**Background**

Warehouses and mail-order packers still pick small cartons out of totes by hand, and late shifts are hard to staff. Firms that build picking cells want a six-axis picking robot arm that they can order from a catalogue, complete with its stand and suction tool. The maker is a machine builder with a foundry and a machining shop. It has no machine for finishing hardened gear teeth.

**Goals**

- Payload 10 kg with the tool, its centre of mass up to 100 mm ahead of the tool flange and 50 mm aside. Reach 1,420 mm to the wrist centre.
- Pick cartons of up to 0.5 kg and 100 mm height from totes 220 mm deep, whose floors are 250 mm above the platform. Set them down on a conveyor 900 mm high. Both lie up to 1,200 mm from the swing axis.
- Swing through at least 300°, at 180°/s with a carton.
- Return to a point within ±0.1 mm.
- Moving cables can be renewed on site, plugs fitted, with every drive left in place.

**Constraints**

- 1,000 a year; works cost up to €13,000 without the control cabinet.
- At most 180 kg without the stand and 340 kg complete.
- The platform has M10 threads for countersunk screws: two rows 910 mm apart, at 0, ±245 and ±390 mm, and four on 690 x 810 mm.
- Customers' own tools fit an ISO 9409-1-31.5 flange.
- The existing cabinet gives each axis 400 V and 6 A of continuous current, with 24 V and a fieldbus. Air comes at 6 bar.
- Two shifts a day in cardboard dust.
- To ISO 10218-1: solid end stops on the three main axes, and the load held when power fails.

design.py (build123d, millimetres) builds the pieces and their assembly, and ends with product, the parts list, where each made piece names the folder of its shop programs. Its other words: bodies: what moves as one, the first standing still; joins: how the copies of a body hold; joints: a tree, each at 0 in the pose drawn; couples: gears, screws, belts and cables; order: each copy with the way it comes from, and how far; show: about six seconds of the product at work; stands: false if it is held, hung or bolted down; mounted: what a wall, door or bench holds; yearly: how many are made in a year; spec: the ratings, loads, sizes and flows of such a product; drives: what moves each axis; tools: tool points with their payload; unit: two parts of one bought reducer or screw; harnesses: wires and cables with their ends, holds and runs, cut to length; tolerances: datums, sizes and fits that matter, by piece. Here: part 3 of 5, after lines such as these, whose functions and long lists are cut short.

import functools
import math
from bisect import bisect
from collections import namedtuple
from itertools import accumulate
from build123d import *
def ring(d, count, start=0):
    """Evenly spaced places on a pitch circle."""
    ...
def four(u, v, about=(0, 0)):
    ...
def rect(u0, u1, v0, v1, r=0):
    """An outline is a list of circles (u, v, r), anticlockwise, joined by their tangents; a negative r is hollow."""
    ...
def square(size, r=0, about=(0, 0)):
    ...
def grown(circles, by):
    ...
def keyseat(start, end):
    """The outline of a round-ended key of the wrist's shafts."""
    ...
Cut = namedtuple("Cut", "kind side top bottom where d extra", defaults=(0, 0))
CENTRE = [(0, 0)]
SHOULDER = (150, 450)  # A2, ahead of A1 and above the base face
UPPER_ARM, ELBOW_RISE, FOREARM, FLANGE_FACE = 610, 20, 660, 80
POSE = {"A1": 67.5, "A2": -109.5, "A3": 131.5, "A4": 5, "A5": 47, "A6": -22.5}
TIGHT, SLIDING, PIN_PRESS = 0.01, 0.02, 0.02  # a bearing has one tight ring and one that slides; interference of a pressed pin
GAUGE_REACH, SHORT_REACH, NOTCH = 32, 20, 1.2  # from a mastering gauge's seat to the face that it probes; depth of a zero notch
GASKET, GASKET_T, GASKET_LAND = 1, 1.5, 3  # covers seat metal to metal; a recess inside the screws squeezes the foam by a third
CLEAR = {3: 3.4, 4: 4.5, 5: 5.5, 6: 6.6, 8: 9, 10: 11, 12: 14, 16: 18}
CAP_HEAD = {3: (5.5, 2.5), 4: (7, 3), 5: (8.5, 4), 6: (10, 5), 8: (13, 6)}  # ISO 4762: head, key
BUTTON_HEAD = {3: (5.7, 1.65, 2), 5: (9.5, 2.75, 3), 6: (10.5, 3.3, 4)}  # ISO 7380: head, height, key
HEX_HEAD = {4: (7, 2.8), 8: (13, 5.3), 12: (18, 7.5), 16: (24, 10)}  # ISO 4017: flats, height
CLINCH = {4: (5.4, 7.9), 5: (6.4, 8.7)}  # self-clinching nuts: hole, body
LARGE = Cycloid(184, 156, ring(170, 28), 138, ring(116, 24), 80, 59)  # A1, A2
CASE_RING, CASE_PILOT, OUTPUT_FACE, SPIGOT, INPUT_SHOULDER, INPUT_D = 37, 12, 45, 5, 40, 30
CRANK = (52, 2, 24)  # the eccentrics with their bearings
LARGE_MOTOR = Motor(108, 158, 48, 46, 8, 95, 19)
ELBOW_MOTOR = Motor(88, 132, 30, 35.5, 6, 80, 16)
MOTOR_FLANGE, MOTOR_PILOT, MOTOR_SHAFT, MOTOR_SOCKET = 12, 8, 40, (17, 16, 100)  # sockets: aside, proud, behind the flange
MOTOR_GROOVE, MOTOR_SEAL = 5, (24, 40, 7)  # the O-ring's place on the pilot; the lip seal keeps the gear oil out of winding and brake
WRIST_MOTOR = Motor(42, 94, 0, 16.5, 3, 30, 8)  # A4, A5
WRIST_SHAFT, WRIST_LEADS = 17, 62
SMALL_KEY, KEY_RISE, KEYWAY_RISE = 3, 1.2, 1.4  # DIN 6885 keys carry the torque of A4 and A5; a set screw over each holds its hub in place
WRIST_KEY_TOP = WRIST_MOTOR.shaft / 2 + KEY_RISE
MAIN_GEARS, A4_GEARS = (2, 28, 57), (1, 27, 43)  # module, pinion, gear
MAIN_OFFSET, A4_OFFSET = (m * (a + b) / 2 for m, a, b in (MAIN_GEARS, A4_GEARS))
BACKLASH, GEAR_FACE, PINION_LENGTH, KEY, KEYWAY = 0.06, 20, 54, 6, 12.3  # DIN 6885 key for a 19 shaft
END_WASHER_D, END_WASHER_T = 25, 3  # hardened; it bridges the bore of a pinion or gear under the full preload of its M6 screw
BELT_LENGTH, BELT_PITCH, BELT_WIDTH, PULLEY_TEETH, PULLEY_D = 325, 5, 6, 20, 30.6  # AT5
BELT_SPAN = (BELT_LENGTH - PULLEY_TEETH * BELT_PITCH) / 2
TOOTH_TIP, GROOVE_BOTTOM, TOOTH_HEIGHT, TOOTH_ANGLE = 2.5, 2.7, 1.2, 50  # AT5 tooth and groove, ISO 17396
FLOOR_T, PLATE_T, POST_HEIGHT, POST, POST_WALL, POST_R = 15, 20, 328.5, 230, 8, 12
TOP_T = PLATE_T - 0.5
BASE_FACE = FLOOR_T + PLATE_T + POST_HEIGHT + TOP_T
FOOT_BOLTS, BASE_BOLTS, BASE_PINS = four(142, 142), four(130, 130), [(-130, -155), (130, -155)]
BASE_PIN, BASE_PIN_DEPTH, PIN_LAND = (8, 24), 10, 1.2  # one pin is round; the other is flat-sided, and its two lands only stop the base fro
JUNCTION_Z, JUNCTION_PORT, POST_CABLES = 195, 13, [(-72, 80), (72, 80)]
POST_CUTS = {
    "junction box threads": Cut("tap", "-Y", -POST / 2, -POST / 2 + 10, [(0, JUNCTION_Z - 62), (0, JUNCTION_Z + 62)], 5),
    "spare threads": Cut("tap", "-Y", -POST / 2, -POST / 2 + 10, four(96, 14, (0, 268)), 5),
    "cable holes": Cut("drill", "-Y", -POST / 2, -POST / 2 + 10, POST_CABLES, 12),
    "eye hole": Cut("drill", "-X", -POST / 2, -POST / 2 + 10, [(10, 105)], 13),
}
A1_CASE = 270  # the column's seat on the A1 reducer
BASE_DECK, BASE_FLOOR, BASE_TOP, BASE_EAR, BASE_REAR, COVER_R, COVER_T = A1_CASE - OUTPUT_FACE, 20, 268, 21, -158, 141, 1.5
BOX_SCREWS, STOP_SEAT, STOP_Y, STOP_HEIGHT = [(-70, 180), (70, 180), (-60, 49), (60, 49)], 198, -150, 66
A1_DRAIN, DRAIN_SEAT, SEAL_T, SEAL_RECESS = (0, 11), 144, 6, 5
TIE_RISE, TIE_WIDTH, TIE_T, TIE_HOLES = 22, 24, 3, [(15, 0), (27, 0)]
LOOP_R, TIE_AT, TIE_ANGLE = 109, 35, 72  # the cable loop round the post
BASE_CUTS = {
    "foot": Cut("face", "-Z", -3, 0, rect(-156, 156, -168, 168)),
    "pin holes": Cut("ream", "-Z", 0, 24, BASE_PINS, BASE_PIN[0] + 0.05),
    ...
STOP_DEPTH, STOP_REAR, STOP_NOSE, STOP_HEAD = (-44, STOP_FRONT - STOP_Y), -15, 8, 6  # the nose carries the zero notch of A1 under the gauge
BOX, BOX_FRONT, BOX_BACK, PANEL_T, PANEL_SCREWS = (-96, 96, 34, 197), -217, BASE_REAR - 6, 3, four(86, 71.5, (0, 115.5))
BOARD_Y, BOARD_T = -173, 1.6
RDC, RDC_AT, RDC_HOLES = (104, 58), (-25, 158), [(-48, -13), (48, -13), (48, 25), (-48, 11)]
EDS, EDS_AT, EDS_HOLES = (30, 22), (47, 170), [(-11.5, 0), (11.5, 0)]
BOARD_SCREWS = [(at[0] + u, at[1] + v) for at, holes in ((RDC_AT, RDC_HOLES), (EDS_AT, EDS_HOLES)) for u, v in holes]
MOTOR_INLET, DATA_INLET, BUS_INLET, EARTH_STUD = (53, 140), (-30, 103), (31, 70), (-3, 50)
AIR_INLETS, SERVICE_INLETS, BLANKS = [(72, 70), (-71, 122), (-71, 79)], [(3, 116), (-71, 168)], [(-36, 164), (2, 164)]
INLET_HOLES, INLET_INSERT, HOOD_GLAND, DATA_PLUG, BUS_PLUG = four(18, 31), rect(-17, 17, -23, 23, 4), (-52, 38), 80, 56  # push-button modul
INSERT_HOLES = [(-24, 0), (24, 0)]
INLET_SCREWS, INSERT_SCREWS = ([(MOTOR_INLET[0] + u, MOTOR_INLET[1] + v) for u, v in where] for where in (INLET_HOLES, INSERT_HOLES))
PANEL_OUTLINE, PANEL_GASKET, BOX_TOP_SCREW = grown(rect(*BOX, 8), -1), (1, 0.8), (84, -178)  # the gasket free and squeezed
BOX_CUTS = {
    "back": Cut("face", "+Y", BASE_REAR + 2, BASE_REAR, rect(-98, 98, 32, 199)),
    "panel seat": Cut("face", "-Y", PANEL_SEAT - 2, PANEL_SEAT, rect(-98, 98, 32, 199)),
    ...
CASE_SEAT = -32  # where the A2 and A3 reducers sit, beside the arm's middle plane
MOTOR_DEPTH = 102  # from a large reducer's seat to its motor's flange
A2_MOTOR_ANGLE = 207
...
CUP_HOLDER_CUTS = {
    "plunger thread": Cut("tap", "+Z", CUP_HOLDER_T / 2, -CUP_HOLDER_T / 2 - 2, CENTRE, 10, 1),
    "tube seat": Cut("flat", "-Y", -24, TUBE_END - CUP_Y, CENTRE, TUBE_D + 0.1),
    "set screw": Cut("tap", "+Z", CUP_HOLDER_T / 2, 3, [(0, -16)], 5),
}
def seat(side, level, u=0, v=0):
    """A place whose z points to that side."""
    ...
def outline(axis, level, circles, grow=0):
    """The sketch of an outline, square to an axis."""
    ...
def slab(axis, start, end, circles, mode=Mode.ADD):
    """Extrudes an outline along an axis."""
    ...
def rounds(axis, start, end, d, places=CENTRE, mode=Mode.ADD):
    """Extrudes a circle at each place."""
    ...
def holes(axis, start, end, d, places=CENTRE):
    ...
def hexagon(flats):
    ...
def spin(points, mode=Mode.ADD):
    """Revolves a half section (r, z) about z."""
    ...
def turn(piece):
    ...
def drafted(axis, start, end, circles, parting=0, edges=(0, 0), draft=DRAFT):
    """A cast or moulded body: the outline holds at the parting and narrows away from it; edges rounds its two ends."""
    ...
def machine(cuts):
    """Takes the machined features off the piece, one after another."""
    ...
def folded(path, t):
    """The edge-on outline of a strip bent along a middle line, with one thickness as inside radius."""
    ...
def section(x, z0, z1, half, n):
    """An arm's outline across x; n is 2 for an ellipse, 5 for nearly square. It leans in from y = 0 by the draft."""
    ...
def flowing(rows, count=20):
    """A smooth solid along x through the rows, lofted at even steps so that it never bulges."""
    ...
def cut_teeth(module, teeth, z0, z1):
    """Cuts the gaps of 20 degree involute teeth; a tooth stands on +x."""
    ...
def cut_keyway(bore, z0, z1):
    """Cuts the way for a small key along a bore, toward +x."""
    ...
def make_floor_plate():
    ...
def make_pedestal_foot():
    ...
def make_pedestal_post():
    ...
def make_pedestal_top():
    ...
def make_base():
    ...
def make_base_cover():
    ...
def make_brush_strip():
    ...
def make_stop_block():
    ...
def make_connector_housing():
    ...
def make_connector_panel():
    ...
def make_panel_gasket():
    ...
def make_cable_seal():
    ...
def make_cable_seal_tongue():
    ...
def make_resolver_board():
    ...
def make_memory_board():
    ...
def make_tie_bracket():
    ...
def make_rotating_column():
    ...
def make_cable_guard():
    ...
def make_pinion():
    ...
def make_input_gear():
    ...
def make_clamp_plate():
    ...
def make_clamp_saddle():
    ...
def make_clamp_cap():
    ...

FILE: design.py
def side_plate_blank():
    with BuildPart() as plate:
        slab("Z", 0, SIDE_T, SIDE_PLATE)
        slab("Z", 0, SIDE_T, [(u, v, 1) for u, v in four(11, 21, ENTRY_AT)], Mode.SUBTRACT)
        holes("Z", 0, SIDE_T, CLEAR[5], BRACKET_SCREWS + SIDE_SCREWS)
        holes("Z", 0, SIDE_T, CLINCH[5][0], SIDE_NUTS)
    return plate.part


def make_side_plate():
    with BuildPart() as plate:
        add(side_plate_blank())
        machine(SIDE_CUTS)
    return plate.part


def conduit_bracket_blank():
    with BuildPart() as bracket:
        t, (rear, front) = BRACKET_T, ARM_CLAMP_SCREWS
        wall, foot, shelf = BRACKET_X + t / 2, SIDE_SEAT - SIDE_T - t / 2, ARM_CLAMP[2] + SADDLE + t / 2
        outer, inner, root = rear[1] - 16, rear[1] + 17, wall + 2 * t
        slab("Z", *BRACKET_Z, folded([(122, foot), (wall, foot), (wall, outer)], t))
        fillet(bracket.edges().filter_by(Axis.X).group_by(Axis.Y)[0].sort_by(Axis.Z)[0], 14)
        slab("X", wall - t, wall + t, rect(LINK_OUTER - 10, LINK_INNER + 6, 0, BRACKET_Z[0] + BRACKET_RELIEF, 8), Mode.SUBTRACT)  # the link arm's edge passes here
        slab("Y", outer, inner, folded([(wall, 45), (wall, shelf), (root, shelf)], t))
        slab("Z", shelf - t / 2, shelf + t / 2, [(root, outer, 0), (rear[0] + 2, rear[1] - 4, 12), (*front, 14), (root + 6, inner, 0), (root, inner, 0)])
        holes("Y", foot - t, foot + t, CLEAR[5], BRACKET_SCREWS)
    return bracket.part


def make_conduit_bracket():
    with BuildPart() as bracket:
        add(conduit_bracket_blank())
        machine(BRACKET_CUTS)
    return bracket.part


def make_a4_gear_case():
    with BuildPart() as case:
        slab("X", A4_FLANGE, PINION_ROOM + 2, GEAR_CASE_OUTLINE)
        slab("X", PINION_ROOM + 2, BULKHEAD[0], GEAR_CASE_PAD)
        rounds("X", BULKHEAD[0], GEAR_CASE_END, GEAR_CASE_PILOT - SLIDING, [A4_AXIS])
        machine(GEAR_CASE_CUTS)
    return case.part


def make_a4_pinion():
    with BuildPart() as pinion:
        turn(A4_PINION)
        cut_teeth(A4_GEARS[0], A4_GEARS[1], *A4_PINION.outside[1][1:])
        cut_keyway(*A4_PINION.inside[0])
        machine(A4_PINION_CUTS)
    return pinion.part


def make_a4_gear_shaft():
    with BuildPart() as shaft:
        turn(A4_SHAFT)
        cut_teeth(A4_GEARS[0], A4_GEARS[2], *A4_SHAFT.outside[2][1:])
        machine(A4_SHAFT_CUTS)
    return shaft.part


def make_cable_tube():
    with BuildPart() as tube:
        turn(CABLE_TUBE)
    return tube.part


def make_wire_holder():
    with BuildPart() as holder:
        t, w = HOLDER_T, HOLDER_WIDTH / 2
        slab("Y", -w, w, folded([(HOLDER_HOLE + 5, t / 2), (t / 2, t / 2), (t / 2, HOLDER_REACH)], t))
        holes("Z", 0, t, CLEAR[3], [(HOLDER_HOLE, 0)])
        holes("X", 0, t, 4, [(0, HOLDER_REACH - 6)])
    return holder.part


def make_valve_plate():
    with BuildPart() as plate:
        add(valve_plate_blank())
        machine(VALVE_CUTS)
    return plate.part


def valve_plate_blank():
    with BuildPart() as blank:
        slab("Z", 0, VALVE_T, [(66, -30, 4), (130, 12, 4), (130, 33, 4), (0, 33, 4), (0, -8, 4), (18, -30, 4)])
        holes("Z", 0, VALVE_T, CLEAR[5], TOP_SCREWS)
    return blank.part


def make_hose_guide():
    with BuildPart() as guide:
        slab("Y", -GUIDE_WIDTH / 2, GUIDE_WIDTH / 2, GUIDE_OUTLINE)
        machine(GUIDE_CUTS)
    return guide.part


# ================================================================ wrist
@functools.cache
def wrist_skin():
    with BuildPart() as skin:
        add(flowing(WRIST_ROWS))
        upper = Face(section(*WRIST_ROWS[-1])).split(Plane.XY)
        revolve(upper, Axis.Y, 180)
    return skin.part


def wrist_core():
    with BuildPart() as core:
        add(flowing(WRIST_ROOM))
        add(drafted("Y", 5, 80, rect(-140, -86, -24, 29.5, 4)))  # motor window
        add(drafted("Y", -5, -80, rect(-147, -74, -25, 25, 4)))  # wiring window
        rounds("X", WRIST_REAR - 30, -270, 34)
        rounds("X", -85, -60, 54)
        slab("Y", -FORK, FORK, rect(FORK_ROOT, 72, -72, 72))
        add(drafted("Y", -90, 90, rect(WRIST_REAR - 28, 70, -70, 70, 8)), mode=Mode.INTERSECT)
    return core.part


def wrist_blank():
    with BuildPart() as blank:
        add(wrist_skin())
        add(drafted("Y", -70, 70, rect(WRIST_REAR - 3, 60, -70, 70, 8), draft=1.2), mode=Mode.INTERSECT)
        for s in (-1, 1):
            add(drafted("Y", s * 70, s * (CHEEK + 3), rect(COVER_REAR + 2, 70, -70, 70, 8), s * 70), mode=Mode.SUBTRACT)
    return blank.part


def make_wrist_body():
    with BuildPart() as wrist:
        add(wrist_blank())
        add(wrist_core(), mode=Mode.SUBTRACT)
        machine(WRIST_CUTS)
    return wrist.part


def wrist_cover_hollow():
    return drafted("Y", CHEEK - 2, 59, COVER_HOLLOW, 0, (0, 4), 3)


@functools.cache
def wrist_cover_casting():
    with BuildPart() as casting:
        add(wrist_skin())
        add(drafted("Y", CHEEK - COVER_STOCK, 70, rect(COVER_REAR, 70, -70, 70, 8)), mode=Mode.INTERSECT)
        add(wrist_cover_hollow(), mode=Mode.SUBTRACT)
    return casting.part


def make_belt_cover():
    with BuildPart() as cover:
        add(wrist_cover_casting())
        machine(BELT_COVER_CUTS)
    return cover.part


def make_wiring_cover():
    with BuildPart() as cover:
        add(wrist_cover_casting())
        machine(WIRE_COVER_CUTS)
    return cover.part


def gasket(recess, openings):
    with BuildPart() as sheet:
        for shape in recess:
            slab("Z", 0, GASKET_T, grown(shape, -0.2))
        for shape in openings:
            slab("Z", 0, GASKET_T, shape, Mode.SUBTRACT)
    return sheet.part


def make_side_gasket():
    return gasket([ARM_CUTS["gasket recess"].where], [SIDE_WINDOW])


def make_belt_gasket():
    return gasket(BELT_RECESS, [grown(COVER_HOLLOW, 1), [(0, 0, SCREW_RECESS / 2)]])


def make_wiring_gasket():
    return gasket(WIRE_RECESS, [grown(COVER_HOLLOW, 1)])


def motor_slide_blank():
    with BuildPart() as blank:
        t = SLIDE_T
        slab("Y", -27, 27, folded([(-42, t / 2), (SLIDE_TAB, t / 2), (SLIDE_TAB, 17)], t))
        for s in (-1, 1):
            slab("Z", 0, 17, [(u, s * 20 + v, 0) for u, v in four(16, 10, (40, 0))], Mode.SUBTRACT)
        chamfer(blank.edges().filter_by(Axis.Z).group_by(Axis.X)[0], 4)  # clears the pocket's corners over the whole slot
        holes("Z", 0, t, WRIST_MOTOR.pilot + 0.2)
        for x, _ in SLIDE_LOCKS:
            slab("Z", 0, t, [(x + BELT_SPAN + s * 2, 0, CLEAR[3] / 2) for s in (1, -1)], Mode.SUBTRACT)
    return blank.part

def make_motor_slide():
    with BuildPart() as slide:
        add(motor_slide_blank())
        machine(SLIDE_CUTS)
    return slide.part


def make_a5_input_shaft():
    with BuildPart() as shaft:
        turn(A5_SHAFT)
        machine(A5_SHAFT_CUTS)
    return shaft.part


def make_bearing_carrier():
    with BuildPart() as carrier:
        turn(CARRIER)
        machine(CARRIER_CUTS)
    return carrier.part


def make_a5_lid():
    with BuildPart() as lid:
        turn(A5_LID)
        holes("Z", *LID_GROOVE[1:], LID_GROOVE[0])
        machine(A5_LID_CUTS)
    return lid.part


def make_support_cap():
    with BuildPart() as cap:
        turn(SUPPORT_CAP)
        machine(SUPPORT_CAP_CUTS)
    return cap.part


def swing_head_casting():
    with BuildPart() as casting:
        rounds("X", 0, A6_SEAT + 6, HEAD_D)
        add(drafted("Y", -HEAD_SIDE - 2, HEAD_SIDE + 3, [(0, 0, HEAD_R)]))
        add(drafted("Y", -40, 40, rect(HEAD_TAIL - 2.8, A6_SEAT + 2.8, -50, 50, 5)), mode=Mode.INTERSECT)
    return casting.part


def swing_head_core():
    with BuildPart() as core:
        with BuildSketch():
            Polygon((-61, 0), (76, 0), (75, 21), (46, 21), (45, 5.5), (32, 5.5), (31, 16), (-60, 16), align=None)
        revolve(axis=Axis.X)
    return core.part


def make_swing_head():
    with BuildPart() as head:
        add(swing_head_casting())
        add(swing_head_core(), mode=Mode.SUBTRACT)
        machine(HEAD_CUTS)
    return head.part


def make_end_cap():
    with BuildPart() as cap:
        turn(END_CAP)
        machine(END_CAP_CUTS)
    return cap.part


def make_bearing_retainer():
    with BuildPart() as plate:
        rounds("Z", 0, RETAINER_T, RETAINER[0])
        holes("Z", 0, RETAINER_T, RETAINER[1])
        holes("Z", 0, RETAINER_T, CLEAR[3], RETAINER_HOLES)
    return plate.part


def make_lead_drum():
    with BuildPart() as drum:
        turn(LEAD_DRUM)
        machine(DRUM_CUTS | DRUM_TIE_HOLE)
    return drum.part


def make_rotor_shaft():
    with BuildPart() as shaft:
        turn(ROTOR_SHAFT)
        machine(ROTOR_SHAFT_CUTS)
    return shaft.part


def make_tool_flange():
    with BuildPart() as flange:
        turn(TOOL_FLANGE)
        machine(FLANGE_CUTS | FLANGE_MARK)
    return flange.part


# ================================================================ suction tool
def make_tool_adapter():
    with BuildPart() as adapter:
        for d, z0, z1 in ADAPTER.outside:
            rounds("Z", z0, z1, d)
        slab("Z", ADAPTER.outside[-1][2], JAW_Z[1], ADAPTER_JAW)
        machine(ADAPTER_CUTS)
    return adapter.part


def make_tube_clamp():
    with BuildPart() as clamp:
        slab("Z", *JAW_Z, CLAMP_JAW)
        machine(JAW_CUTS)
    return clamp.part


def make_cranked_tube():
    with BuildPart() as tube:
        with BuildLine(Plane.YZ):
            FilletPolyline((0, TUBE_START), (0, TUBE_KNEE), (TUBE_CRANK, TUBE_LEVEL), (TUBE_END, TUBE_LEVEL), radius=TUBE_R)
        with BuildSketch(Plane.XY.offset(TUBE_START)):
            Circle(TUBE_D / 2)
            Circle(TUBE_D / 2 - TUBE_WALL, mode=Mode.SUBTRACT)
        sweep()
    return tube.part


def make_cup_holder():
    with BuildPart() as holder:
        slab("Z", -CUP_HOLDER_T / 2, CUP_HOLDER_T / 2, CUP_HOLDER)
        machine(CUP_HOLDER_CUTS)
    return holder.part


# ================================================================ standard parts
def shank(d, length):
    c = min(0.12 * d, 0.6)
    return [(0, -length), (d / 2 - c, -length), (d / 2, c - length), (d / 2, 0)]


@functools.cache
def cap_screw(d, length):
    head, key = CAP_HEAD[d]
    with BuildPart() as screw:
        spin(shank(d, length) + [(head / 2, 0), (head / 2, 0.9 * d), (head / 2 - 0.09 * d, d), (0, d)])
        slab("Z", 0.45 * d, d, hexagon(key), Mode.SUBTRACT)
    return screw.part


@functools.cache
def button_screw(d, length):
    head, height, key = BUTTON_HEAD[d]
    with BuildPart() as screw:
        spin(shank(d, length) + [(head / 2, 0), (head / 2, 0.15 * height), (0.45 * head, 0.4 * height), (0.24 * head, height), (0, height)])
        slab("Z", 0.4 * height, height, hexagon(key), Mode.SUBTRACT)
    return screw.part


@functools.cache
def hex_bolt(d, length):
    flats, height = HEX_HEAD[d]
    with BuildPart() as bolt:
        spin(shank(d, length) + [(0, 0)])
        slab("Z", 0, height, hexagon(flats))
    return bolt.part


@functools.cache
def set_screw(d, length):
    with BuildPart() as screw:
        spin(shank(d, length) + [(0, 0)])
        slab("Z", -0.5 * d, 0, hexagon(d / 2), Mode.SUBTRACT)
    return screw.part


@functools.cache
def nut(d, flats, height):
    with BuildPart() as body:
        slab("Z", 0, height, hexagon(flats))
        holes("Z", 0, height, d)
    return body.part


@functools.cache
def sleeve(bore, *steps):
    """A plain round part from steps (diameter, from, to)."""
    with BuildPart() as body:
        spin([(bore / 2, steps[0][1]), *((d / 2, z) for d, *ends in steps for z in ends), (bore / 2, steps[-1][2])])
    return body.part


def clinch_nut(d):
    hole, body = CLINCH[d]
    return sleeve(d, (hole, -0.9, 0), (body, 0, 2))


@functools.cache
def dowel(d, length):
    with BuildPart() as pin:
        turn(Turned([(d, 0, length)], []))
    return pin.part


def make_diamond_pin():
    d, length = BASE_PIN
    with BuildPart() as pin:
        add(dowel(d, length))
        for s in (-1, 1):
            relief = [(PIN_LAND / 2, -d / 2), (d, -d / 2), (d, d / 2), (PIN_LAND / 2, d / 2), (0.4 * d, 0)]
            slab("Z", BASE_PIN_DEPTH, length, [(s * u, s * v, 0) for u, v in relief], Mode.SUBTRACT)
    return pin.part


@functools.cache
def parallel_key(length):
    with BuildPart() as key:
        slab("Z", 0, SMALL_KEY, keyseat(0, length))
    return key.part


@functools.cache
def o_ring(bore, cord=2):
    with BuildPart() as seal:
        Torus((bore + cord) / 2, cord / 2)
    return seal.part


@functools.cache
def lip_seal(shaft, bore, width=7):
    r, outer = shaft / 2, bore / 2
    with BuildPart() as seal:
        spin([(outer, 0), (outer, width), (r + 1, width), (r, 2), (r, 1), (r + 2, 1), (r + 2.5, width - 1.5), (outer - 1.5, width - 1.5), (outer - 1.5, 0)])
    return seal.part


def bearing(bore, outside, width):
    split = round(bore + 0.32 * (outside - bore), 1)
    steps = (split, 0, 0.3 * width), (split + 1, 0.3 * width, 0.7 * width), (split, 0.7 * width, width)
    with BuildPart() as outer:
        add(sleeve(split + 0.06, (outside, 0, width)))
        holes("Z", steps[1][1] - 0.03, steps[1][2] + 0.03, steps[1][0] + 0.06)
    return sleeve(bore, *steps), outer.part


def make_preload_washer():
    swing, count = (WAVE_FREE - WAVE_T) / 2, 12 * WAVES
    rims = [Edge.make_spline([Vector(u, v, swing * (1 - math.cos(2 * math.pi * WAVES * k / count))) for k, (u, v) in enumerate(ring(d, count))], periodic=True) for d in (WAVE_SPRING[0] + 1, WAVE_SPRING[1] - 1)]
    with BuildPart() as washer:  # as it lies free, higher than its gap
        extrude(Face.make_surface_from_curves(*rims), WAVE_T, dir=(0, 0, 1))
        add(sleeve(WAVE_SPRING[1], (WAVE_SPRING[0], -1, WAVE_FREE + 1)), mode=Mode.INTERSECT)
    return washer.part


def make_lid_ring():
    with BuildPart() as clip:
        add(sleeve(14, (LID_GROOVE[0], -0.5, 0)))
        slab("Z", -0.5, 0, rect(0, 10, -2, 2), Mode.SUBTRACT)
    return clip.part


def screw_plug(d, length, head, key):
    with BuildPart() as plug:
        spin(shank(d, length) + [(head / 2, 0), (head / 2, 3), (0, 3)])
        slab("Z", -2, 3, hexagon(key), Mode.SUBTRACT)
    return plug.part


@functools.cache
def zero_gauge(reach):
    return sleeve(0, (3, 1 - reach, -8), (6, -8, 0), (11, 0, 5), (8, 5, 8))


def make_drain_nipple():
    with BuildPart() as nipple:
        spin(shank(10, 8) + [(6, 0), (6, 18), (0, 18)])
        slab("Z", 0, 6, hexagon(14))
        holes("Z", -8, 18, 6)
    return nipple.part


def make_drain_valve():
    with BuildPart() as valve:  # drawn shut
        add(sleeve(0, (10, -18, -10), (12, -10, 0), (14, 0, 16)))
        slab("Z", 0, 6, hexagon(17))
        holes("Z", -18, 12, 6)
    return valve.part


def make_eye_bolt():
    with BuildPart() as bolt:
        spin(shank(12, 21) + [(15, 0), (15, 18), (0, 18)])
        with Locations((0, 26, 9)):
            Torus(24, 5.5)
    return bolt.part


# ================================================================ motors and reducers, z toward the output
def seal_groove(d, z):
    spin([(d / 2 - 1.5, z - 1.35), (d / 2, z - 1.35), (d / 2, z + 1.35), (d / 2 - 1.5, z + 1.35)], Mode.SUBTRACT)


def shaft_key(d, z0, z1, mode=Mode.ADD):
    width = KEY if d > 17 else 5  # DIN 6885
    slab("Z", z0, z1, rect(d / 4, d / 2 + width / 2 - 0.5, -width / 2, width / 2), mode)


def cycloid_case(size):
    with BuildPart() as case:
        add(sleeve(size.output + 0.1, (size.pilot - 0.04, -CASE_PILOT, 0), (size.d, 0, CASE_RING)))
        chamfer([e for e in case.edges().filter_by(GeomType.CIRCLE) if e.radius > size.d / 2 - 1], 1)
        holes("Z", CASE_RING - 7, CASE_RING, size.output + 12)
        holes("Z", 0, CASE_RING, CLEAR[6], size.case_holes)
        seal_groove(size.pilot, -CASE_PILOT / 2)
    return case.part


def cycloid_output(size):
    with BuildPart() as carrier:
        add(sleeve(0, (size.output, 2 - CASE_PILOT, OUTPUT_FACE), (size.spigot - 0.04, OUTPUT_FACE, OUTPUT_FACE + SPIGOT)))
        holes("Z", -CASE_PILOT, 31, INPUT_D + 0.06)
        holes("Z", CRANK[1] - 0.05, CRANK[2] + 0.05, CRANK[0] + 0.06)
        holes("Z", OUTPUT_FACE - 18, OUTPUT_FACE, 8, size.output_holes)
        if size is LARGE:
            holes("Z", 31, OUTPUT_FACE + SPIGOT, 10)  # oil port
    return carrier.part


def make_large_input():
    with BuildPart() as shaft:
        end = 1 - INPUT_SHOULDER - GEAR_FACE
        add(sleeve(0, (LARGE_MOTOR.shaft, end, -INPUT_SHOULDER), (INPUT_D, -INPUT_SHOULDER, CRANK[1]), CRANK, (INPUT_D, CRANK[2], 30)))
        shaft_key(LARGE_MOTOR.shaft, end + 1, -INPUT_SHOULDER - 2)
        holes("Z", end, end + 17, 6)
    return shaft.part


def make_small_input():
    with BuildPart() as hub:
        add(sleeve(0, (INPUT_D, -INPUT_SHOULDER - 2, CRANK[1]), CRANK, (INPUT_D, CRANK[2], 30)))
        holes("Z", -INPUT_SHOULDER - 2, -14, ELBOW_MOTOR.shaft)
        shaft_key(ELBOW_MOTOR.shaft, -INPUT_SHOULDER - 2, -14, Mode.SUBTRACT)
    return hub.part


def rotor_steps(motor, gap=0):
    """Resolver rotor, brake disc, magnets and journals along a motor's shaft."""
    d, journal, tail = motor.size / 2 + 2 * gap, motor.shaft + 5 + gap / 10, -motor.length
    marks = [tail - 20 - gap, tail - 8 + gap, tail + 14 - gap, tail + 20 + gap, tail + 46 - gap, -26 + gap, MOTOR_PILOT + 1]
    return list(zip((0.6 * d, journal, 1.3 * d, journal, d, journal), marks, marks[1:]))


def servo_motor(motor):
    half, tail, corners = motor.size / 2, -motor.length, four(motor.holes, motor.holes)
    with BuildPart() as case:
        slab("Z", tail, 0, square(motor.size, 9))
        chamfer(case.edges().group_by(Axis.Z)[0], 3)
        for u, v in four(motor.holes + 12, motor.holes + 12):
            slab("Z", tail, -MOTOR_FLANGE, square(2 * (12 + motor.screw), motor.screw, (u, v)), Mode.SUBTRACT)
        add(drafted("Z", tail, tail - motor.cap, [(0, 0, half - 3)], 0, (0, 5), 7))  # resolver cap
        holes("Z", tail - motor.cap, tail - 6, 12, ring(motor.size - 8, 4, 45))
        add(drafted("Z", tail - motor.cap, tail - motor.cap - 2, [(0, 0, 18)], draft=45))
        holes("Z", tail - motor.cap - 2, tail - motor.cap - 0.5, 8)
        for z in (-42, tail + 36):  # joints of the end shields
            extrude(outline("Z", z, square(motor.size + 2)) - outline("Z", z, square(motor.size - 1.6)), 1, dir=(0, 0, 1), mode=Mode.SUBTRACT)
        for axis, face in (("X", half), ("Y", -half)):  # holes for lifting eyes
            holes(axis, face, 0.85 * face, 7, [(-0.4 * half, -48)])
        rounds("Z", 0, MOTOR_PILOT, motor.pilot - 0.04)
        seal_groove(motor.pilot, MOTOR_GROOVE)
        if motor is LARGE_MOTOR:
            holes("Z", MOTOR_PILOT - MOTOR_SEAL[2], MOTOR_PILOT, MOTOR_SEAL[1])  # seat of the shaft seal
        aside, proud, behind = MOTOR_SOCKET
        rounds("Y", half - 1, half + proud, 26, [(-aside, -behind)])  # power socket
        rounds("Y", half - 1, half + proud, 20, [(aside, -behind)])  # resolver socket
        holes("Z", -MOTOR_FLANGE, 0, CLEAR[motor.screw], corners)
        add(sleeve(0, *rotor_steps(motor, 0.5)), mode=Mode.SUBTRACT)
    return case.part


def servo_rotor(motor):
    with BuildPart() as rotor:
        add(sleeve(0, *rotor_steps(motor), (motor.shaft, MOTOR_PILOT + 1, MOTOR_SHAFT)))
        shaft_key(motor.shaft, 12, MOTOR_SHAFT - 2)
        holes("Z", MOTOR_SHAFT - 19, MOTOR_SHAFT, 6)
    return rotor.part


def wrist_rotor_steps(gap=0):
    marks = [-90 - gap, -84 + gap, -74 - gap, -71 + gap, -54 - gap, -12 + gap, WRIST_SHAFT]
    return list(zip((d + (2 * gap if d > 8 else gap / 10) for d in (18, 8, 28, 8, 21, 8)), marks, marks[1:]))


def make_wrist_rotor():
    with BuildPart() as rotor:
        add(sleeve(0, *wrist_rotor_steps()))
        slab("Z", WRIST_SHAFT - 12.5, WRIST_SHAFT - 0.5, rect(-SMALL_KEY / 2, SMALL_KEY / 2, -WRIST_KEY_TOP, 0))  # its key
    return rotor.part


def make_wrist_motor():
    motor = WRIST_MOTOR
    with BuildPart() as case:
        slab("Z", -motor.length, 0, square(motor.size, 3))
        for corner in four(motor.holes + 6, motor.holes + 6):
            slab("Z", -motor.length, -5, square(19, 3.5, corner), Mode.SUBTRACT)
        rounds("Z", 0, 2.5, motor.pilot - 0.03)
        slab("Y", motor.size / 2, motor.size / 2 + 6, square(12, 2, (0, -WRIST_LEADS)))  # lead outlet
        holes("Z", -5, 0, CLEAR[3], four(motor.holes, motor.holes))
        add(sleeve(0, *wrist_rotor_steps(0.4)), mode=Mode.SUBTRACT)
    return case.part


def make_a4_case():
    with BuildPart() as case:
        add(sleeve(35.06, (A4_PILOT - 0.03, -20, 0), (A4_CASE, 0, A4_RING)))
        holes("Z", -15, A4_RING, 64.06)
        holes("Z", 0, A4_RING, CLEAR[4], A4_CASE_HOLES)
    return case.part


def make_a4_output():
    face = ARM_MOUTH + 1 - A4_SEAT
    with BuildPart() as output:
        add(sleeve(13.92, (64, -14, A4_RING + 0.5), (A4_PILOT, A4_RING + 0.5, face), (A4_SPIGOT - 0.03, face, face + 3)))
        holes("Z", -14, 10, 35.5)
        holes("Z", face - 11, face, 4, A4_OUTPUT_HOLES)
        slab("Z", face - 6.5, face, [(0, A4_PIN[1] + s * 0.25, 2.02) for s in (1, -1)], Mode.SUBTRACT)  # locating slot
        machine({"zero notch": Cut("notch", "+X", A4_PILOT / 2, A4_PILOT / 2 - NOTCH, [(0, A4_RING - 2), (0, A4_GAUGE[0] - A4_SEAT + 1)])})
    return output.part


def make_a4_wave_generator():
    with BuildPart() as hub:
        add(sleeve(16, (35, A4_HUB, 9.5)))
        holes("Z", A4_HUB, -1, A4_HUB_BORE)
        cut_keyway(A4_HUB_BORE, A4_HUB, -1)
        holes("X", 9, 18, 4, [(0, A4_HUB_SCREW)])
    return hub.part


def make_circular_spline():
    with BuildPart() as spline:  # its fine teeth are left off
        add(sleeve(A5_CUP + 0.06, (A5_CASE - CENTRING, *A5_SPLINE)))
        holes("Z", *A5_SPLINE, CLEAR[3], A5_CASE_HOLES)
    return spline.part


def make_flexspline():
    boss, bore, t = A5_BOSS
    with BuildPart() as cup:
        rounds("Z", HEAD_SIDE + 1.2, A5_CAM[1], A5_CUP)
        holes("Z", HEAD_SIDE + 1.8, A5_CAM[1], A5_CUP - 1.2)
        rounds("Z", HEAD_SIDE, HEAD_SIDE + t, boss)
        holes("Z", HEAD_SIDE, HEAD_SIDE + t, bore)
        holes("Z", HEAD_SIDE, HEAD_SIDE + t, CLEAR[4], A5_OUTPUT_HOLES)
    return cup.part


def make_a6_case():
    front = A6_FACE - A6_SEAT - 1
    with BuildPart() as case:
        add(sleeve(42.06, (A6_PILOT - SLIDING, -1.4, 0), (A6_CASE, 0, front)))
        holes("Z", 0.2, 20.05, 44.06)
        holes("Z", 0, front, CLEAR[3], A6_CASE_HOLES)
        holes("Z", A6_GRIP, front, 6, A6_CASE_HOLES)
        slab("Z", front - 0.3, front, rect(-0.25, 0.25, 22, A6_CASE / 2), Mode.SUBTRACT)  # zero line
    return case.part


def make_a6_output():
    face = A6_FACE - A6_SEAT
    with BuildPart() as output:
        add(sleeve(0, (44, 0.4, 20), (42, 20, face)))
        holes("Z", 0, 12, 42.06)
        holes("Z", face - 2.5, face, 24)
        holes("Z", face - 9, face, 3, FLANGE_SCREWS)
        slab("Z", face - 5.5, face, [(0, TOOL_CIRCLE[0][1] + s * 0.25, 2.5) for s in (1, -1)], Mode.SUBTRACT)  # locating slot
    return output.part


def make_a6_wave_generator():
    with BuildPart() as cam:
        add(sleeve(6, (10.4, RETAINER_SEAT, A6_CAM[0]), (42, *A6_CAM)))
        slab("Z", RETAINER_SEAT + 2, A6_CAM[1], rect(ROTOR_FLAT + 0.01, 4, -2.5, 2.5))  # drives on the shaft's flat
    return cam.part


def slotted_stator(bore, start, end):
    with BuildPart() as stator:
        add(sleeve(bore, (STATOR_D - 0.04, start, end)))
        slab("Z", start, end, rect(-STATOR_D / 2, STATOR_SLOT - STATOR_D / 2, -STATOR_PIN[0] / 2 - SLIDING, STATOR_PIN[0] / 2 + SLIDING), Mode.SUBTRACT)
    return stator.part


def make_brake():
    with BuildPart() as brake:
        add(sleeve(16, (STATOR_D - 1, *BRAKE)))
        holes("Z", BRAKE_DISC[0] - 0.1, BRAKE_DISC[1] + 0.1, 31)
        holes("Z", BRAKE[0], BRAKE[0] + 6, 3, BRAKE_HOLES)
    return brake.part


def make_brake_disc():
    with BuildPart() as disc:
        rounds("Z", *BRAKE_DISC, 30)
        slab("Z", *BRAKE_DISC, hexagon(HUB_FLATS + 0.06), Mode.SUBTRACT)
    return disc.part


def belt_tooth(tip, z, angle, x=0):
    """An AT5 tooth or groove that points at a pulley's centre, which lies at x."""
    root, height = PULLEY_D / 2 - TOOTH_HEIGHT, TOOTH_HEIGHT + 0.3
    wide = tip / 2 + height * math.tan(math.radians(TOOTH_ANGLE / 2))
    return Pos(x, 0) * Rot(0, 0, angle) * outline("Z", z, [(root, tip / 2, 0), (root, -tip / 2, 0), (root + height, -wide, 0), (root + height, wide, 0)])


def make_pulley():
    flange = -BELT_WIDTH / 2 - 0.2
    with BuildPart() as pulley:
        add(sleeve(WRIST_MOTOR.shaft + 0.01, (36, flange - 1, flange), (PULLEY_D, flange, flange + 7)))
        extrude([belt_tooth(GROOVE_BOTTOM, flange, 360 * k / PULLEY_TEETH) for k in range(PULLEY_TEETH)], 7, dir=(0, 0, 1), mode=Mode.SUBTRACT)
        cut_keyway(WRIST_MOTOR.shaft, flange - 1, flange + 7)
        holes("X", 0, PULLEY_D / 2, 3)
    return pulley.part


def make_belt():
    with BuildPart() as belt:
        r, w = PULLEY_D / 2, BELT_WIDTH / 2
        slab("Z", -w, w, [(0, 0, r + 1.5), (-BELT_SPAN, 0, r + 1.5)])
        slab("Z", -w, w, [(0, 0, r), (-BELT_SPAN, 0, r)], Mode.SUBTRACT)
        step, wrap, span = 360 / PULLEY_TEETH, PULLEY_TEETH // 2, int(BELT_SPAN // BELT_PITCH)
        teeth = [(step * k - 90, 0) for k in range(wrap + 1)] + [(step * (k + 0.5) + 90, -BELT_SPAN) for k in range(wrap)]
        teeth += [(angle, -BELT_PITCH * (k + 1)) for k in range(span) for angle in (-90, 90)]
        extrude([belt_tooth(TOOTH_TIP, -w, *place) for place in teeth], BELT_WIDTH, dir=(0, 0, 1))
    return belt.part


# ================================================================ connectors and vacuum parts
def make_motor_inlet():
    with BuildPart() as inlet:
        slab("Z", 0, 4, rect(-28, 28, -38, 38, 7))
        slab("Z", 0, 9, grown(INLET_INSERT, 3))
        slab("Z", 0, 9, INLET_INSERT, Mode.SUBTRACT)
        holes("Z", 0, 4, CLEAR[4], INLET_HOLES)
        holes("Z", 0, 4, CLEAR[3], INSERT_HOLES)
    return inlet.part


def make_inlet_insert():
    with BuildPart() as insert:  # comes wired on the cable set; its ears are screwed on behind the panel
        slab("Z", -12, 14, INLET_INSERT)
        slab("Z", -11, -PANEL_T, rect(-27.5, 27.5, -5, 5, 2))
        holes("Z", -11, -PANEL_T, 3, INSERT_HOLES)
    return insert.part


def make_motor_plug():
    with BuildPart() as hood:
        add(drafted("Z", 9, 28, rect(-28, 28, -36, 36, 12), 0, (0, 2)))
        add(drafted("Z", 26, 62, rect(-26, 26, -34, 34, 18), 0, (0, 11), 7))
        rounds("Y", 34, 38.5, 16, [(0, 18)])  # release button
        slab("Z", 9, 14, INLET_INSERT, Mode.SUBTRACT)
        slab("Y", -28, -42, [(u, v + HOOD_GLAND[1], 0) for u, v, _ in hexagon(24)])
        rounds("Y", -42, HOOD_GLAND[0], 20, [(0, HOOD_GLAND[1])])
    return hood.part


@functools.cache
def bulkhead(thread, flats, nose, length, bore=0):
    """A panel socket or union: thread through the panel, hexagon, nose."""
    with BuildPart() as body:
        rounds("Z", -9, 0, thread)
        slab("Z", 0, 4, hexagon(flats))
        rounds("Z", 4, length, nose)
        if bore:
            holes("Z", -9, length, bore)
    return body.part


def make_bus_socket():
    with BuildPart() as body:  # goes into the panel from behind with its cable on; the nut is outside
        slab("Z", -PANEL_T - 3, -PANEL_T, hexagon(24))
        add(sleeve(0, (14, -9, -PANEL_T - 3), (20, -PANEL_T - 3, 6), (17, 6, 22)))
    return body.part


def screw_cap(d, thread):
    with BuildPart() as cap:
        turn(Turned([(d, 0, 10), (8, 10, 12)], []))
        holes("Z", 0, 8, thread)
    return cap.part


def blanking_plate(width):
    with BuildPart() as plug:
        slab("Z", 0, 3, rect(-width / 2, width / 2, -18, 18))
        chamfer(plug.edges().filter_by(Axis.Z), 7)
        rounds("Z", -9, 0, 20)
    return plug.part


@functools.cache
def round_plug(thread, d, length):
    with BuildPart() as plug:
        add(sleeve(0, (d, 0, 18), (0.85 * d, 18, 0.55 * length), (0.95 * d, 0.55 * length, 0.7 * length), (0.65 * d, 0.7 * length, length)))
        holes("Z", 0, 10, thread)
    return plug.part


def make_cable_entry():
    with BuildPart() as entry:
        slab("Z", 0, 3, rect(-14, 14, -31, 31, 3))
        slab("Z", -SIDE_T, 9, rect(-11.7, 11.7, -21.7, 21.7, 1))
        holes("Z", 0, 3, CLEAR[3], ENTRY_HOLES)
        for u, v, d in ENTRY_WAYS.values():
            holes("Z", -SIDE_T, 9, d, [(u, v)])
    return entry.part


def make_junction_box():
    with BuildPart() as box:
        slab("Z", 0, 4, rect(-22, 22, -70, 70, 5))
        add(drafted("Z", 4, 36, rect(-24, 24, -54, 54, 5), 0, (0, 3)))
        slab("Z", 35.2, 36, rect(-25, 25, -12.5, -11.5), Mode.SUBTRACT)  # seam of the terminal lid
        rounds("Y", -52, -78, 14, [(s * JUNCTION_PORT, 24) for s in (-1, 1)])
        holes("Z", 0, 4, CLEAR[5], [(u, v - JUNCTION_Z) for u, v in POST_CUTS["junction box threads"].where])
    return box.part


def make_tie_mount():
    with BuildPart() as mount:
        slab("Z", 0, 2, rect(-13, 4, -4, 4, 1))
        slab("Z", 2, 4.5, rect(-13, -5, -2, 2))
        slab("Y", -2, 2, rect(-11, -7, 2, 3.3), Mode.SUBTRACT)
        holes("Z", 0, 2, CLEAR[3])
    return mount.part


def cable_clip(bore):
    with BuildPart() as clip:
        eye = [(CLIP_REACH, bore / 2 + 1.5)]
        slab("Z", 0, 2, rect(-6, CLIP_REACH, -6, 6, 1))
        rounds("Y", -6, 6, bore + 2.8, eye)
        holes("Y", -6, 6, bore, eye)
        holes("Z", 0, 2, CLEAR[5])
    return clip.part


def make_conduit_ball():
    with BuildPart() as ball:  # its two shells are drawn as one
        Sphere((BALL_D + BALL_SQUEEZE) / 2)
        Cylinder(BALL_D, BALL_LENGTH, mode=Mode.INTERSECT)
        holes("Z", -BALL_D, BALL_D, CONDUIT_D)
    return ball.part


def make_ejector():
    with BuildPart() as ejector:
        rear, front, *_ = EJECTOR_BODY
        x, y, z = AIR_PORT
        slab("Z", 0, EJECTOR_HEIGHT, rect(*EJECTOR_BODY))
        fillet(ejector.edges().filter_by(Axis.X), 3)
        chamfer(ejector.faces().filter_by(Axis.X).edges(), 0.8)
        rounds("X", rear, x, 8, [(y - 10, z)])  # elbow for the air
        add(drafted("Y", y - 16, y, [(x, z, 5)], y, (3, 0.5)))
        holes("Z", 0, EJECTOR_HEIGHT, CLEAR[4], EJECTOR_HOLES)
        holes("Z", EJECTOR_HEIGHT - 3, EJECTOR_HEIGHT, 7.5, EJECTOR_HOLES)
        for face, s in ((rear, 1), (front, -1)):
            holes("X", face, face + s * (PORT_THREAD + 1), 10, [(0, EJECTOR_AXIS)])
        holes("X", rear, front, 4, [(0, EJECTOR_AXIS)])
    return ejector.part


def port_fitting(flats, bore, *steps):
    """Screws into an M10 x 1 port: a hexagon, then round steps (diameter, to, edge radius)."""
    with BuildPart() as fitting:
        start = 5
        rounds("Z", -PORT_THREAD, 0, 10)
        slab("Z", 0, start, hexagon(flats))
        for d, stop, edge in steps:
            rounds("Z", start, stop, d)
            fillet(fitting.edges().sort_by(Axis.Z)[-1], edge)
            start = stop
        holes("Z", -PORT_THREAD, start if bore else start - 5, bore or 6)
    return fitting.part


def make_vacuum_filter():
    with BuildPart() as housing:
        add(sleeve(4, (10, -PORT_THREAD, 0), (16, 0, 22), (21, 22, 39), (17, 39, 64), (18.5, 64, 69), (14, 69, FILTER_LENGTH)))
        slab("Z", 1, 15, hexagon(18))
        holes("Z", 22, 39, 2, ring(22, 12))  # grip of the bowl's nut
        rounds("Y", -10.5, 10.5, 4.5, [(0, 18.5), (0, 66.5)])  # locking pins
        holes("Z", FILTER_LENGTH - PORT_THREAD - 1, FILTER_LENGTH, 10)
    return housing.part

def make_io_module():
    with BuildPart() as module:
        half, side, top = MODULE_SIZE[0] / 2, MODULE_SIZE[1] / 2, MODULE_SIZE[2]
        sockets = [(18 * k - 44, s * 7.5) for k in range(4) for s in (-1, 1)]
        slab("Y", -side, side, [(half, 0, 0), (half - 3, MODULE_NOSE[1], 3), (half - MODULE_NOSE[0], top - 12, 12), (-half, top, 0), (-half, 0, 0)])
        fillet([e for e in module.faces().filter_by(Axis.Y).edges() if e.center().Z > 1 and e.center().X > 1 - half], 2)
        holes("Z", top - 3, top, 10.5, sockets)
        rounds("Z", top - 3, top + 0.5, 8, sockets)  # sunk M8 sockets with their caps
        holes("Z", top - 0.6, top, 2.5, [(x + 9, y) for x, y in sockets[:-2]])  # lamps
        rounds("Y", side - 1, VALVE_PORT[1], 10, [VALVE_PORT[::2]])  # M8 socket for the valve
        rounds("X", -half, -half - 12, 12, [(0, BUS_PORT)])  # M12 fieldbus socket
        holes("Z", 0, 8, CLEAR[4], MODULE_HOLES)
        holes("Z", 8, top, 8, MODULE_HOLES)
    return module.part


def make_module_plug():
    with BuildPart() as plug:
        reach, leg = PLUG_LEG
        add(sleeve(0, (15, 0, 10), (13, 10, 12), (18, 12, 22)))
        add(drafted("Z", 22, reach + 10, [(0, 0, 8.5)], reach + 10, (0, 3)))
        add(drafted("Y", 0, -leg + 16, [(0, reach, 7.5)]))
        add(drafted("Y", -leg + 16, -leg, [(0, reach, 9)], 0, (1.5, 4)))  # gland nut
        holes("Z", 0, PORT_THREAD, 12)
    return plug.part


def make_plunger():
    with BuildPart() as plunger:
        add(sleeve(0, (9, -38, -16), (10, -16, 16), (7, 16, 50), (8.5, 50, 58), (8, 58, 66)))  # ends in a thread for the cup
        slab("Z", -16, -CUP_HOLDER_T / 2, hexagon(15))
        rounds("Y", 0, -18, 10, [(0, -32)])  # elbow fitting
        holes("Z", -33, 66, 3)
        holes("Y", 0, -18, 2.8, [(0, -32)])
    return plunger.part


def make_suction_cup():
    with BuildPart() as cup:
        spin([(4, 0), (7, 0), (7, 7), (14, 9), (25, 16), (25, 17), (23, 17), (13, 11), (7, 10), (1.5, 10), (1.5, 8), (4, 8)])
    return cup.part


# ================================================================ frames of the links and drives
GROUND, BASE = Location(), Pos(0, 0, BASE_FACE)
COLUMN = BASE * Rot(0, 0, 90 - POSE["A1"])
UPPER = COLUMN * Pos(SHOULDER[0], 0, SHOULDER[1]) * Rot(0, POSE["A2"] + 90, 0)
ARM = UPPER * Pos(0, 0, UPPER_ARM) * Rot(0, POSE["A3"] - 90, 0)
WRIST = ARM * Pos(FOREARM, 0, ELBOW_RISE) * Rot(POSE["A4"], 0, 0)
HEAD = WRIST * Rot(0, POSE["A5"], 0)
TOOL = HEAD * seat("+X", FLANGE_FACE) * Rot(0, 0, POSE["A6"])
GRIPPER = TOOL * Rot(0, 0, ADAPTER_TURN)
FLIP = Rot(180, 0, 0)


def up(z):
    return Pos(0, 0, z)


def places(frame, side, level, where=CENTRE):
    return [frame * seat(side, level, *place) for place in where]


def over(frame, cut, grip=0):
    """The places of the screws that go into these threads through a grip."""
    return [place * up(grip) for place in places(frame, cut.side, cut.top, cut.where)]


POST_FOOT, PANEL = up(FLOOR_T + PLATE_T), BASE * seat("-Y", BOX_FRONT - PANEL_T)
CASES = [COLUMN * seat("-Z", A1_CASE), COLUMN * seat("-Y", CASE_SEAT, *SHOULDER), ARM * seat("-Y", CASE_SEAT)]
OUTPUTS = [BASE * seat("-Z", A1_CASE), UPPER * seat("-Y", CASE_SEAT), UPPER * seat("-Y", CASE_SEAT, 0, UPPER_ARM)]
INPUTS = [CASES[0] * Rot(0, 0, 180), CASES[1] * Rot(0, 0, A2_MOTOR_ANGLE)]
GEARS = [place * up(-INPUT_SHOULDER) * FLIP for place in INPUTS]
ROTORS = [place * Pos(MAIN_OFFSET, 0, -MOTOR_DEPTH) * Rot(0, 0, 180 / MAIN_GEARS[1]) for place in INPUTS]
PINION_ENDS = [place * up(MOTOR_PILOT + 1 + PINION_LENGTH) for place in ROTORS]
MOTORS = [COLUMN * seat("-Z", A1_FLANGE, *A1_MOTOR) * Rot(0, 0, 180), COLUMN * seat("-Y", A2_FLANGE, *A2_MOTOR) * Rot(0, 0, -90), ARM * seat("-Y", A3_FLANGE) * Rot(0, 0, -90),
          ARM * seat("+X", A4_FLANGE, *A4_MOTOR), WRIST * seat("+Y", SLIDE_SEAT, -BELT_SPAN) * Rot(0, 0, 180)]
A4_UNIT, A4_OUT, A4_NOSE = ARM * seat("+X", A4_SEAT, *A4_AXIS), WRIST * seat("+X", A4_SEAT - FOREARM), WRIST * seat("+X", WRIST_REAR + 3)
A4_BEARING, A4_PINION_AT, A4_CAM = ARM * seat("+X", A4_FLANGE + 1.5, *A4_AXIS) * Rot(0, 0, -90), MOTORS[3] * up(3) * Rot(0, 0, -90), A4_UNIT * Rot(0, 0, -90)
A5_UNIT, A5_OUT, SLIDE = WRIST * seat("+Y", 0), HEAD * seat("+Y", 0), WRIST * seat("+Y", SLIDE_SEAT, -BELT_SPAN)
A5_ROTOR = SLIDE * Rot(0, 0, 180 / PULLEY_TEETH)
PULLEYS = [A5_ROTOR * up(BELT_Y - SLIDE_SEAT) * Rot(0, 0, -90) * FLIP, A5_UNIT * up(BELT_Y)]
A6_AXIS, A6_UNIT, A6_OUT = HEAD * seat("+X", 0), HEAD * seat("+X", A6_SEAT), TOOL * up(A6_SEAT - FLANGE_FACE)
CLAMPS = [*(UPPER * seat("-Y", CONDUIT_Y, 0, z) for z in CLAMPS_Z), ARM * Pos(ARM_CLAMP) * Rot(0, 0, ARM_CLAMP_TURN) * FLIP]
CLAMP_CAPS = [CLAMPS[0], CLAMPS[1] * up(-2 * CLAMP_NIP), CLAMPS[2]]
CLAMP_SCREWS = [cap * Pos(s * CLAMP_SCREW, 0, CLAMP_CAP) for cap in CLAMP_CAPS for s in (-1, 1)]
BALLS = [CLAMPS[0] * Rot(0, 0, -SHOULDER_AIM[1]) * Rot(-90 - SHOULDER_AIM[0], 0, 0), CLAMPS[2] * Rot(0, 0, -ELBOW_AIM[1]) * Rot(90 - ELBOW_AIM[0], 0, 0)]
TIE_BRACKETS = [BASE * Pos(-LOOP_R, 0, BASE_FLOOR) * Rot(0, 0, TIE_ANGLE) * Pos(TIE_AT, 0), COLUMN * seat("-Z", TIE_SEAT, TIE_AT, LOOP_R)]
HOLDERS = [ARM * seat("-X", A4_FLANGE, *ARM_HOLDER), WRIST * seat("+Y", CAP_SEAT - HOLDER_T, *WRIST_HOLDER) * Rot(0, 0, 180)]
SIDE, EJECTOR, MODULE = ARM * seat("-Y", SIDE_SEAT - SIDE_T), *(ARM * Pos(*at, TOP_SEAT + VALVE_T) for at in (EJECTOR_AT, MODULE_AT))
EXHAUST, FILTER = (EJECTOR * seat(side, x, 0, EJECTOR_AXIS) for side, x in zip(("-X", "+X"), EJECTOR_BODY))
MODULE_PLUG = MODULE * Pos(PORT_THREAD - 12 - MODULE_SIZE[0] / 2, 0, BUS_PORT) * Rot(PLUG_TILT, 0, 0) * seat("-X", 0) * Rot(0, 0, 180)
HOSE_GLAND = ARM * seat("+X", GUIDE_X + GUIDE_FRONT, 0, GUIDE_SEAT + GUIDE_HOSE)
CLIPS = [SIDE * Pos(*CLIP_SCREWS[0]) * Rot(0, 0, 155), ARM * seat("+Y", CLIP_SEAT, *CLIP_SCREWS[1])]
BUFFERS = [over(UPPER, LINK_CUTS[f"{name} buffer thread"])[0] for name in BUFFER_SEATS]
OIL_PLUGS = [*(over(COLUMN, COLUMN_CUTS[f"{name} thread"])[0] for name in ("A1 fill", "A2 fill")), *over(ARM, ARM_CUTS["oil plug threads"])]
GAUGES = over(COLUMN, COLUMN_CUTS["A1 gauge thread"]) + over(COLUMN, COLUMN_CUTS["A2 gauge thread"]) + over(ARM, ARM_CUTS["A3 gauge thread"])
OIL_PORTS, DRAIN_VALVE, ENTRY = [place * up(OUTPUT_FACE + SPIGOT) for place in OUTPUTS[:2]], BASE * seat("+Y", DRAIN_SEAT, *A1_DRAIN), SIDE * Pos(*ENTRY_AT)
BASE_COVER_SCREWS = [place for name in ("right cover threads", "left cover threads", "front cover thread") for place in over(BASE, BASE_CUTS[name], COVER_T)]
TIE_MOUNT = WRIST * seat("-Y", CAP_SEAT, *WRIST_TIE)
HOLDER_SCREWS = [HOLDERS[0] * Pos(HOLDER_HOLE, 0, HOLDER_T), HOLDERS[1] * Pos(HOLDER_HOLE, 0, 0) * FLIP, TIE_MOUNT * up(2)]
EARTH_POINTS = [PANEL * Pos(*EARTH_STUD), SIDE * Pos(*ARM_EARTH), *over(COLUMN, COLUMN_CUTS["earth thread"])]
DRUM, BOND_POINTS = HEAD * seat("-Y", LEAD_FLOOR), [WRIST * seat("-Y", CAP_SEAT, *WRIST_EARTH), HEAD * seat("-Y", LEAD_FLOOR, *HEAD_EARTH)]
COVER_SEATS = places(WRIST, "+Y", FRONT_SEAT, BELT_SCREWS[:2]) + places(WRIST, "+Y", COVER_SEAT, BELT_SCREWS[2:]), places(WRIST, "-Y", -COVER_SEAT, WIRE_SCREWS)
CUP = GRIPPER * Pos(0, CUP_Y, TUBE_LEVEL)

if __name__ == "__main__":
    large_case, large_output, large_input = cycloid_case(LARGE), cycloid_output(LARGE), make_large_input()
    large_motor, large_rotor, wrist_motor, wrist_rotor = servo_motor(LARGE_MOTOR), servo_rotor(LARGE_MOTOR), make_wrist_motor(), make_wrist_rotor()
    pinion, input_gear, pulley, oil_plug, union_cap = make_pinion(), make_input_gear(), make_pulley(), screw_plug(10, 8, 14, 5), screw_cap(18, 14)
    saddle, clamp_cap, clamp_plate, tie_bracket, wire_holder = make_clamp_saddle(), make_clamp_cap(), make_clamp_plate(), make_tie_bracket(), make_wire_holder()
    socket_cap, conduit_ball, end_washer = screw_cap(20, 12), make_conduit_ball(), sleeve(CLEAR[6], (END_WASHER_D, 0, END_WASHER_T))
    assembly = Compound(children=[
        GROUND * make_floor_plate(),  # Floor plate-1
        up(FLOOR_T) * make_pedestal_foot(),  # Pedestal foot-1
        POST_FOOT * make_pedestal_post(),  # Pedestal post-1
        up(BASE_FACE - TOP_T) * make_pedestal_top(),  # Pedestal top-1
        *[p * sleeve(13, (24, 0, 2.5)) for p in places(POST_FOOT, "+Z", 0, FOOT_BOLTS)],  # Pedestal washer
        *[p * hex_bolt(12, 35) for p in places(POST_FOOT, "+Z", 2.5, FOOT_BOLTS)],  # Pedestal bolt
        POST_FOOT * seat("-Y", -POST / 2, 0, JUNCTION_Z) * make_junction_box(),  # Junction box-1
        *[p * button_screw(5, 10) for p in over(POST_FOOT, POST_CUTS["junction box threads"], 4)],  # Junction box screw
        *[p * sleeve(7, (12.6, -POST_WALL, 0), (15, 0, 2)) for p in over(POST_FOOT, POST_CUTS["cable holes"])],  # Cable grommet
        over(POST_FOOT, POST_CUTS["eye hole"])[0] * make_eye_bolt(),  # Lifting ring-1
        over(POST_FOOT, POST_CUTS["eye hole"], -POST_WALL)[0] * FLIP * nut(12, 18, 10.8),  # Lifting ring nut-1
        BASE * Pos(*BASE_PINS[0], -BASE_PIN_DEPTH) * dowel(*BASE_PIN),  # Base pin-1
        BASE * Pos(*BASE_PINS[1], -BASE_PIN_DEPTH) * make_diamond_pin(),  # Diamond pin-1
        BASE * make_base(),  # Base-1
        *[p * sleeve(17, (30, 0, 3)) for p in places(BASE, "+Z", BASE_EAR, BASE_BOLTS)],  # Base washer
        *[p * hex_bolt(16, 40) for p in places(BASE, "+Z", BASE_EAR + 3, BASE_BOLTS)],  # Base bolt
        BASE * make_base_cover(),  # Base cover-1
        BASE * make_brush_strip(),  # Brush strip-1
        *[p * button_screw(6, 8) for p in BASE_COVER_SCREWS],  # Base cover screw
        BASE * Pos(0, STOP_Y, STOP_SEAT) * make_stop_block(),  # Stop block-1
        BASE * Pos(0, STOP_Y, STOP_SEAT + STOP_HEIGHT - STOP_HEAD) * cap_screw(6, 70),  # Stop block screw-1
        *[p * button_screw(6, 8) for p in over(BASE, BASE_CUTS["ledge threads"])],  # Ledge screw
        OIL_PORTS[0] * make_drain_nipple(),  # Drain nipple-1
        DRAIN_VALVE * make_drain_valve(),  # Drain valve-1
        *[p * hex_bolt(8, 10) for p in over(BASE, BASE_CUTS["earth threads"], 1.6)],  # Earth bolt
        *[p * sleeve(8.4, (16, 0, 1.6)) for p in over(BASE, BASE_CUTS["earth threads"])],  # Earth washer
        *[p * tie_bracket for p in TIE_BRACKETS],  # Tie bracket
        *[p * button_screw(5, 10) for bracket in TIE_BRACKETS for p in places(bracket, "+Z", TIE_T, TIE_HOLES)],  # Tie bracket screw
        BASE * seat("-Y", BASE_REAR + (SEAL_T + SEAL_RECESS) / 2) * make_cable_seal(),  # Cable seal-1
        BASE * seat("-Y", BASE_REAR + (SEAL_T + SEAL_RECESS) / 2) * make_cable_seal_tongue(),  # Cable seal tongue-1
        BASE * make_connector_housing(),  # Connector housing-1
        over(BASE, BOX_CUTS["top thread"])[0] * button_screw(5, 8),  # Housing top screw-1
        *[p * cap_screw(6, 16) for p in places(BASE, "-Y", BOX_BACK, BOX_SCREWS)],  # Housing screw
        BASE * seat("-Y", BOARD_Y, *RDC_AT) * make_resolver_board(),  # Resolver board-1
        BASE * seat("-Y", BOARD_Y, *EDS_AT) * make_memory_board(),  # Memory board-1
        *[p * cap_screw(3, 10) for p in places(BASE, "-Y", BOARD_Y - BOARD_T, BOARD_SCREWS)],  # Board screw
        PANEL * up(-PANEL_T - sum(PANEL_GASKET) / 2) * make_panel_gasket(),  # Panel gasket-1
        PANEL * up(-PANEL_T) * make_connector_panel(),  # Connector panel-1
        *[p * clinch_nut(4) for p in places(PANEL, "-Z", -PANEL_T, INLET_SCREWS)],  # Inlet nut
        PANEL * seat("-Z", -PANEL_T, *EARTH_STUD) * clinch_nut(5),  # Earth nut-1
        *[p * button_screw(5, 12) for p in places(PANEL, "+Z", 0, PANEL_SCREWS)],  # Panel screw
        *[p * sleeve(5.3, (10, 0, 0.6)) for p in EARTH_POINTS],  # Earth lock washer
        *[p * up(0.6) * button_screw(5, 8) for p in EARTH_POINTS],  # Earth screw
        PANEL * Pos(*MOTOR_INLET) * make_motor_inlet(),  # Motor inlet-1
        PANEL * Pos(*MOTOR_INLET) * make_inlet_insert(),  # Inlet insert-1
        *[p * cap_screw(3, 14) for p in places(PANEL, "+Z", 4, INSERT_SCREWS)],  # Insert screw
        *[p * cap_screw(4, 10) for p in places(PANEL, "+Z", 4, INLET_SCREWS)],  # Inlet screw
        PANEL * Pos(*MOTOR_INLET) * make_motor_plug(),  # Motor plug-1
        PANEL * Pos(*DATA_INLET) * bulkhead(20, 28, 23, 22),  # Data socket-1
        PANEL * Pos(*DATA_INLET, 12) * round_plug(23, 30, DATA_PLUG),  # Data plug-1
        PANEL * Pos(*BUS_INLET) * make_bus_socket(),  # Bus socket-1
        PANEL * Pos(*BUS_INLET, 12) * round_plug(17, 21, BUS_PLUG),  # Bus plug-1
        *[p * bulkhead(16, 22, 12, 22) for p in places(PANEL, "+Z", 0, SERVICE_INLETS)],  # Service socket
        PANEL * Pos(*SERVICE_INLETS[0], 14) * socket_cap,  # Probe socket cap-1
        PANEL * Pos(*SERVICE_INLETS[1], 14) * socket_cap,  # Service socket cap-1
        PANEL * Pos(*AIR_INLETS[0]) * bulkhead(16, 22, 14, 26, 5),  # Air union-1
        *[p * bulkhead(16, 22, 14, 26, 6) for p in places(PANEL, "+Z", 0, AIR_INLETS[1:])],  # Spare union
        *[p * union_cap for p in places(PANEL, "+Z", 18, AIR_INLETS[1:])],  # Union cap
        PANEL * Pos(*BLANKS[0]) * blanking_plate(24),  # Blanking plug-1
        PANEL * Pos(*BLANKS[1]) * blanking_plate(34),  # Wide blanking plug-1
        *[p * nut(20, 24, 3) for p in places(PANEL, "-Z", -PANEL_T, [DATA_INLET] + BLANKS) + [PANEL * Pos(*BUS_INLET)]],  # Large lock nut
        *[p * nut(16, 19, 3) for p in places(PANEL, "-Z", -PANEL_T, SERVICE_INLETS + AIR_INLETS)],  # Small lock nut
        COLUMN * make_rotating_column(),  # Rotating column-1
        COLUMN * make_cable_guard(),  # Cable guard-1
        *[p * button_screw(5, 10) for p in over(COLUMN, COLUMN_CUTS["guard threads"], GUARD_T)],  # Guard screw
        COLUMN * seat("+Z", PIN_SEAT - STOP_SLEEVE[1], *A1_BUFFER) * dowel(*STOP_PIN),  # A1 stop pin-1
        COLUMN * seat("-Z", PIN_SEAT, *A1_BUFFER) * sleeve(STOP_PIN[0] - 0.5, (STOP_SLEEVE[0], 0, STOP_SLEEVE[1])),  # A1 buffer-1
        COLUMN * seat("+Y", GROMMET_Y - GROMMET_LENGTH / 2, *PASSAGE) * sleeve(CONDUIT_D, (2 * PASSAGE_R, 0, GROMMET_LENGTH)),  # Conduit grommet-1
        *[p * large_case for p in CASES[:2]],  # Main reducer case
        *[p * large_output for p in OUTPUTS[:2]],  # Main reducer output
        *[p * large_input for p in INPUTS],  # Main reducer input
        *[p * up(CASE_RING - 7) * lip_seal(LARGE.output, LARGE.output + 12) for p in CASES[:2]],  # Main lip seal
        *[p * up(-CASE_PILOT / 2) * o_ring(LARGE.pilot - 3) for p in CASES[:2]],  # Main reducer O-ring
        *[p * cap_screw(6, 50) for case in CASES[:2] for p in places(case, "+Z", CASE_RING, LARGE.case_holes)],  # Main case screw
        *[p * cap_screw(8, 35) for p in places(OUTPUTS[0], "+Z", OUTPUT_FACE + 20, LARGE.output_holes)],  # A1 output screw
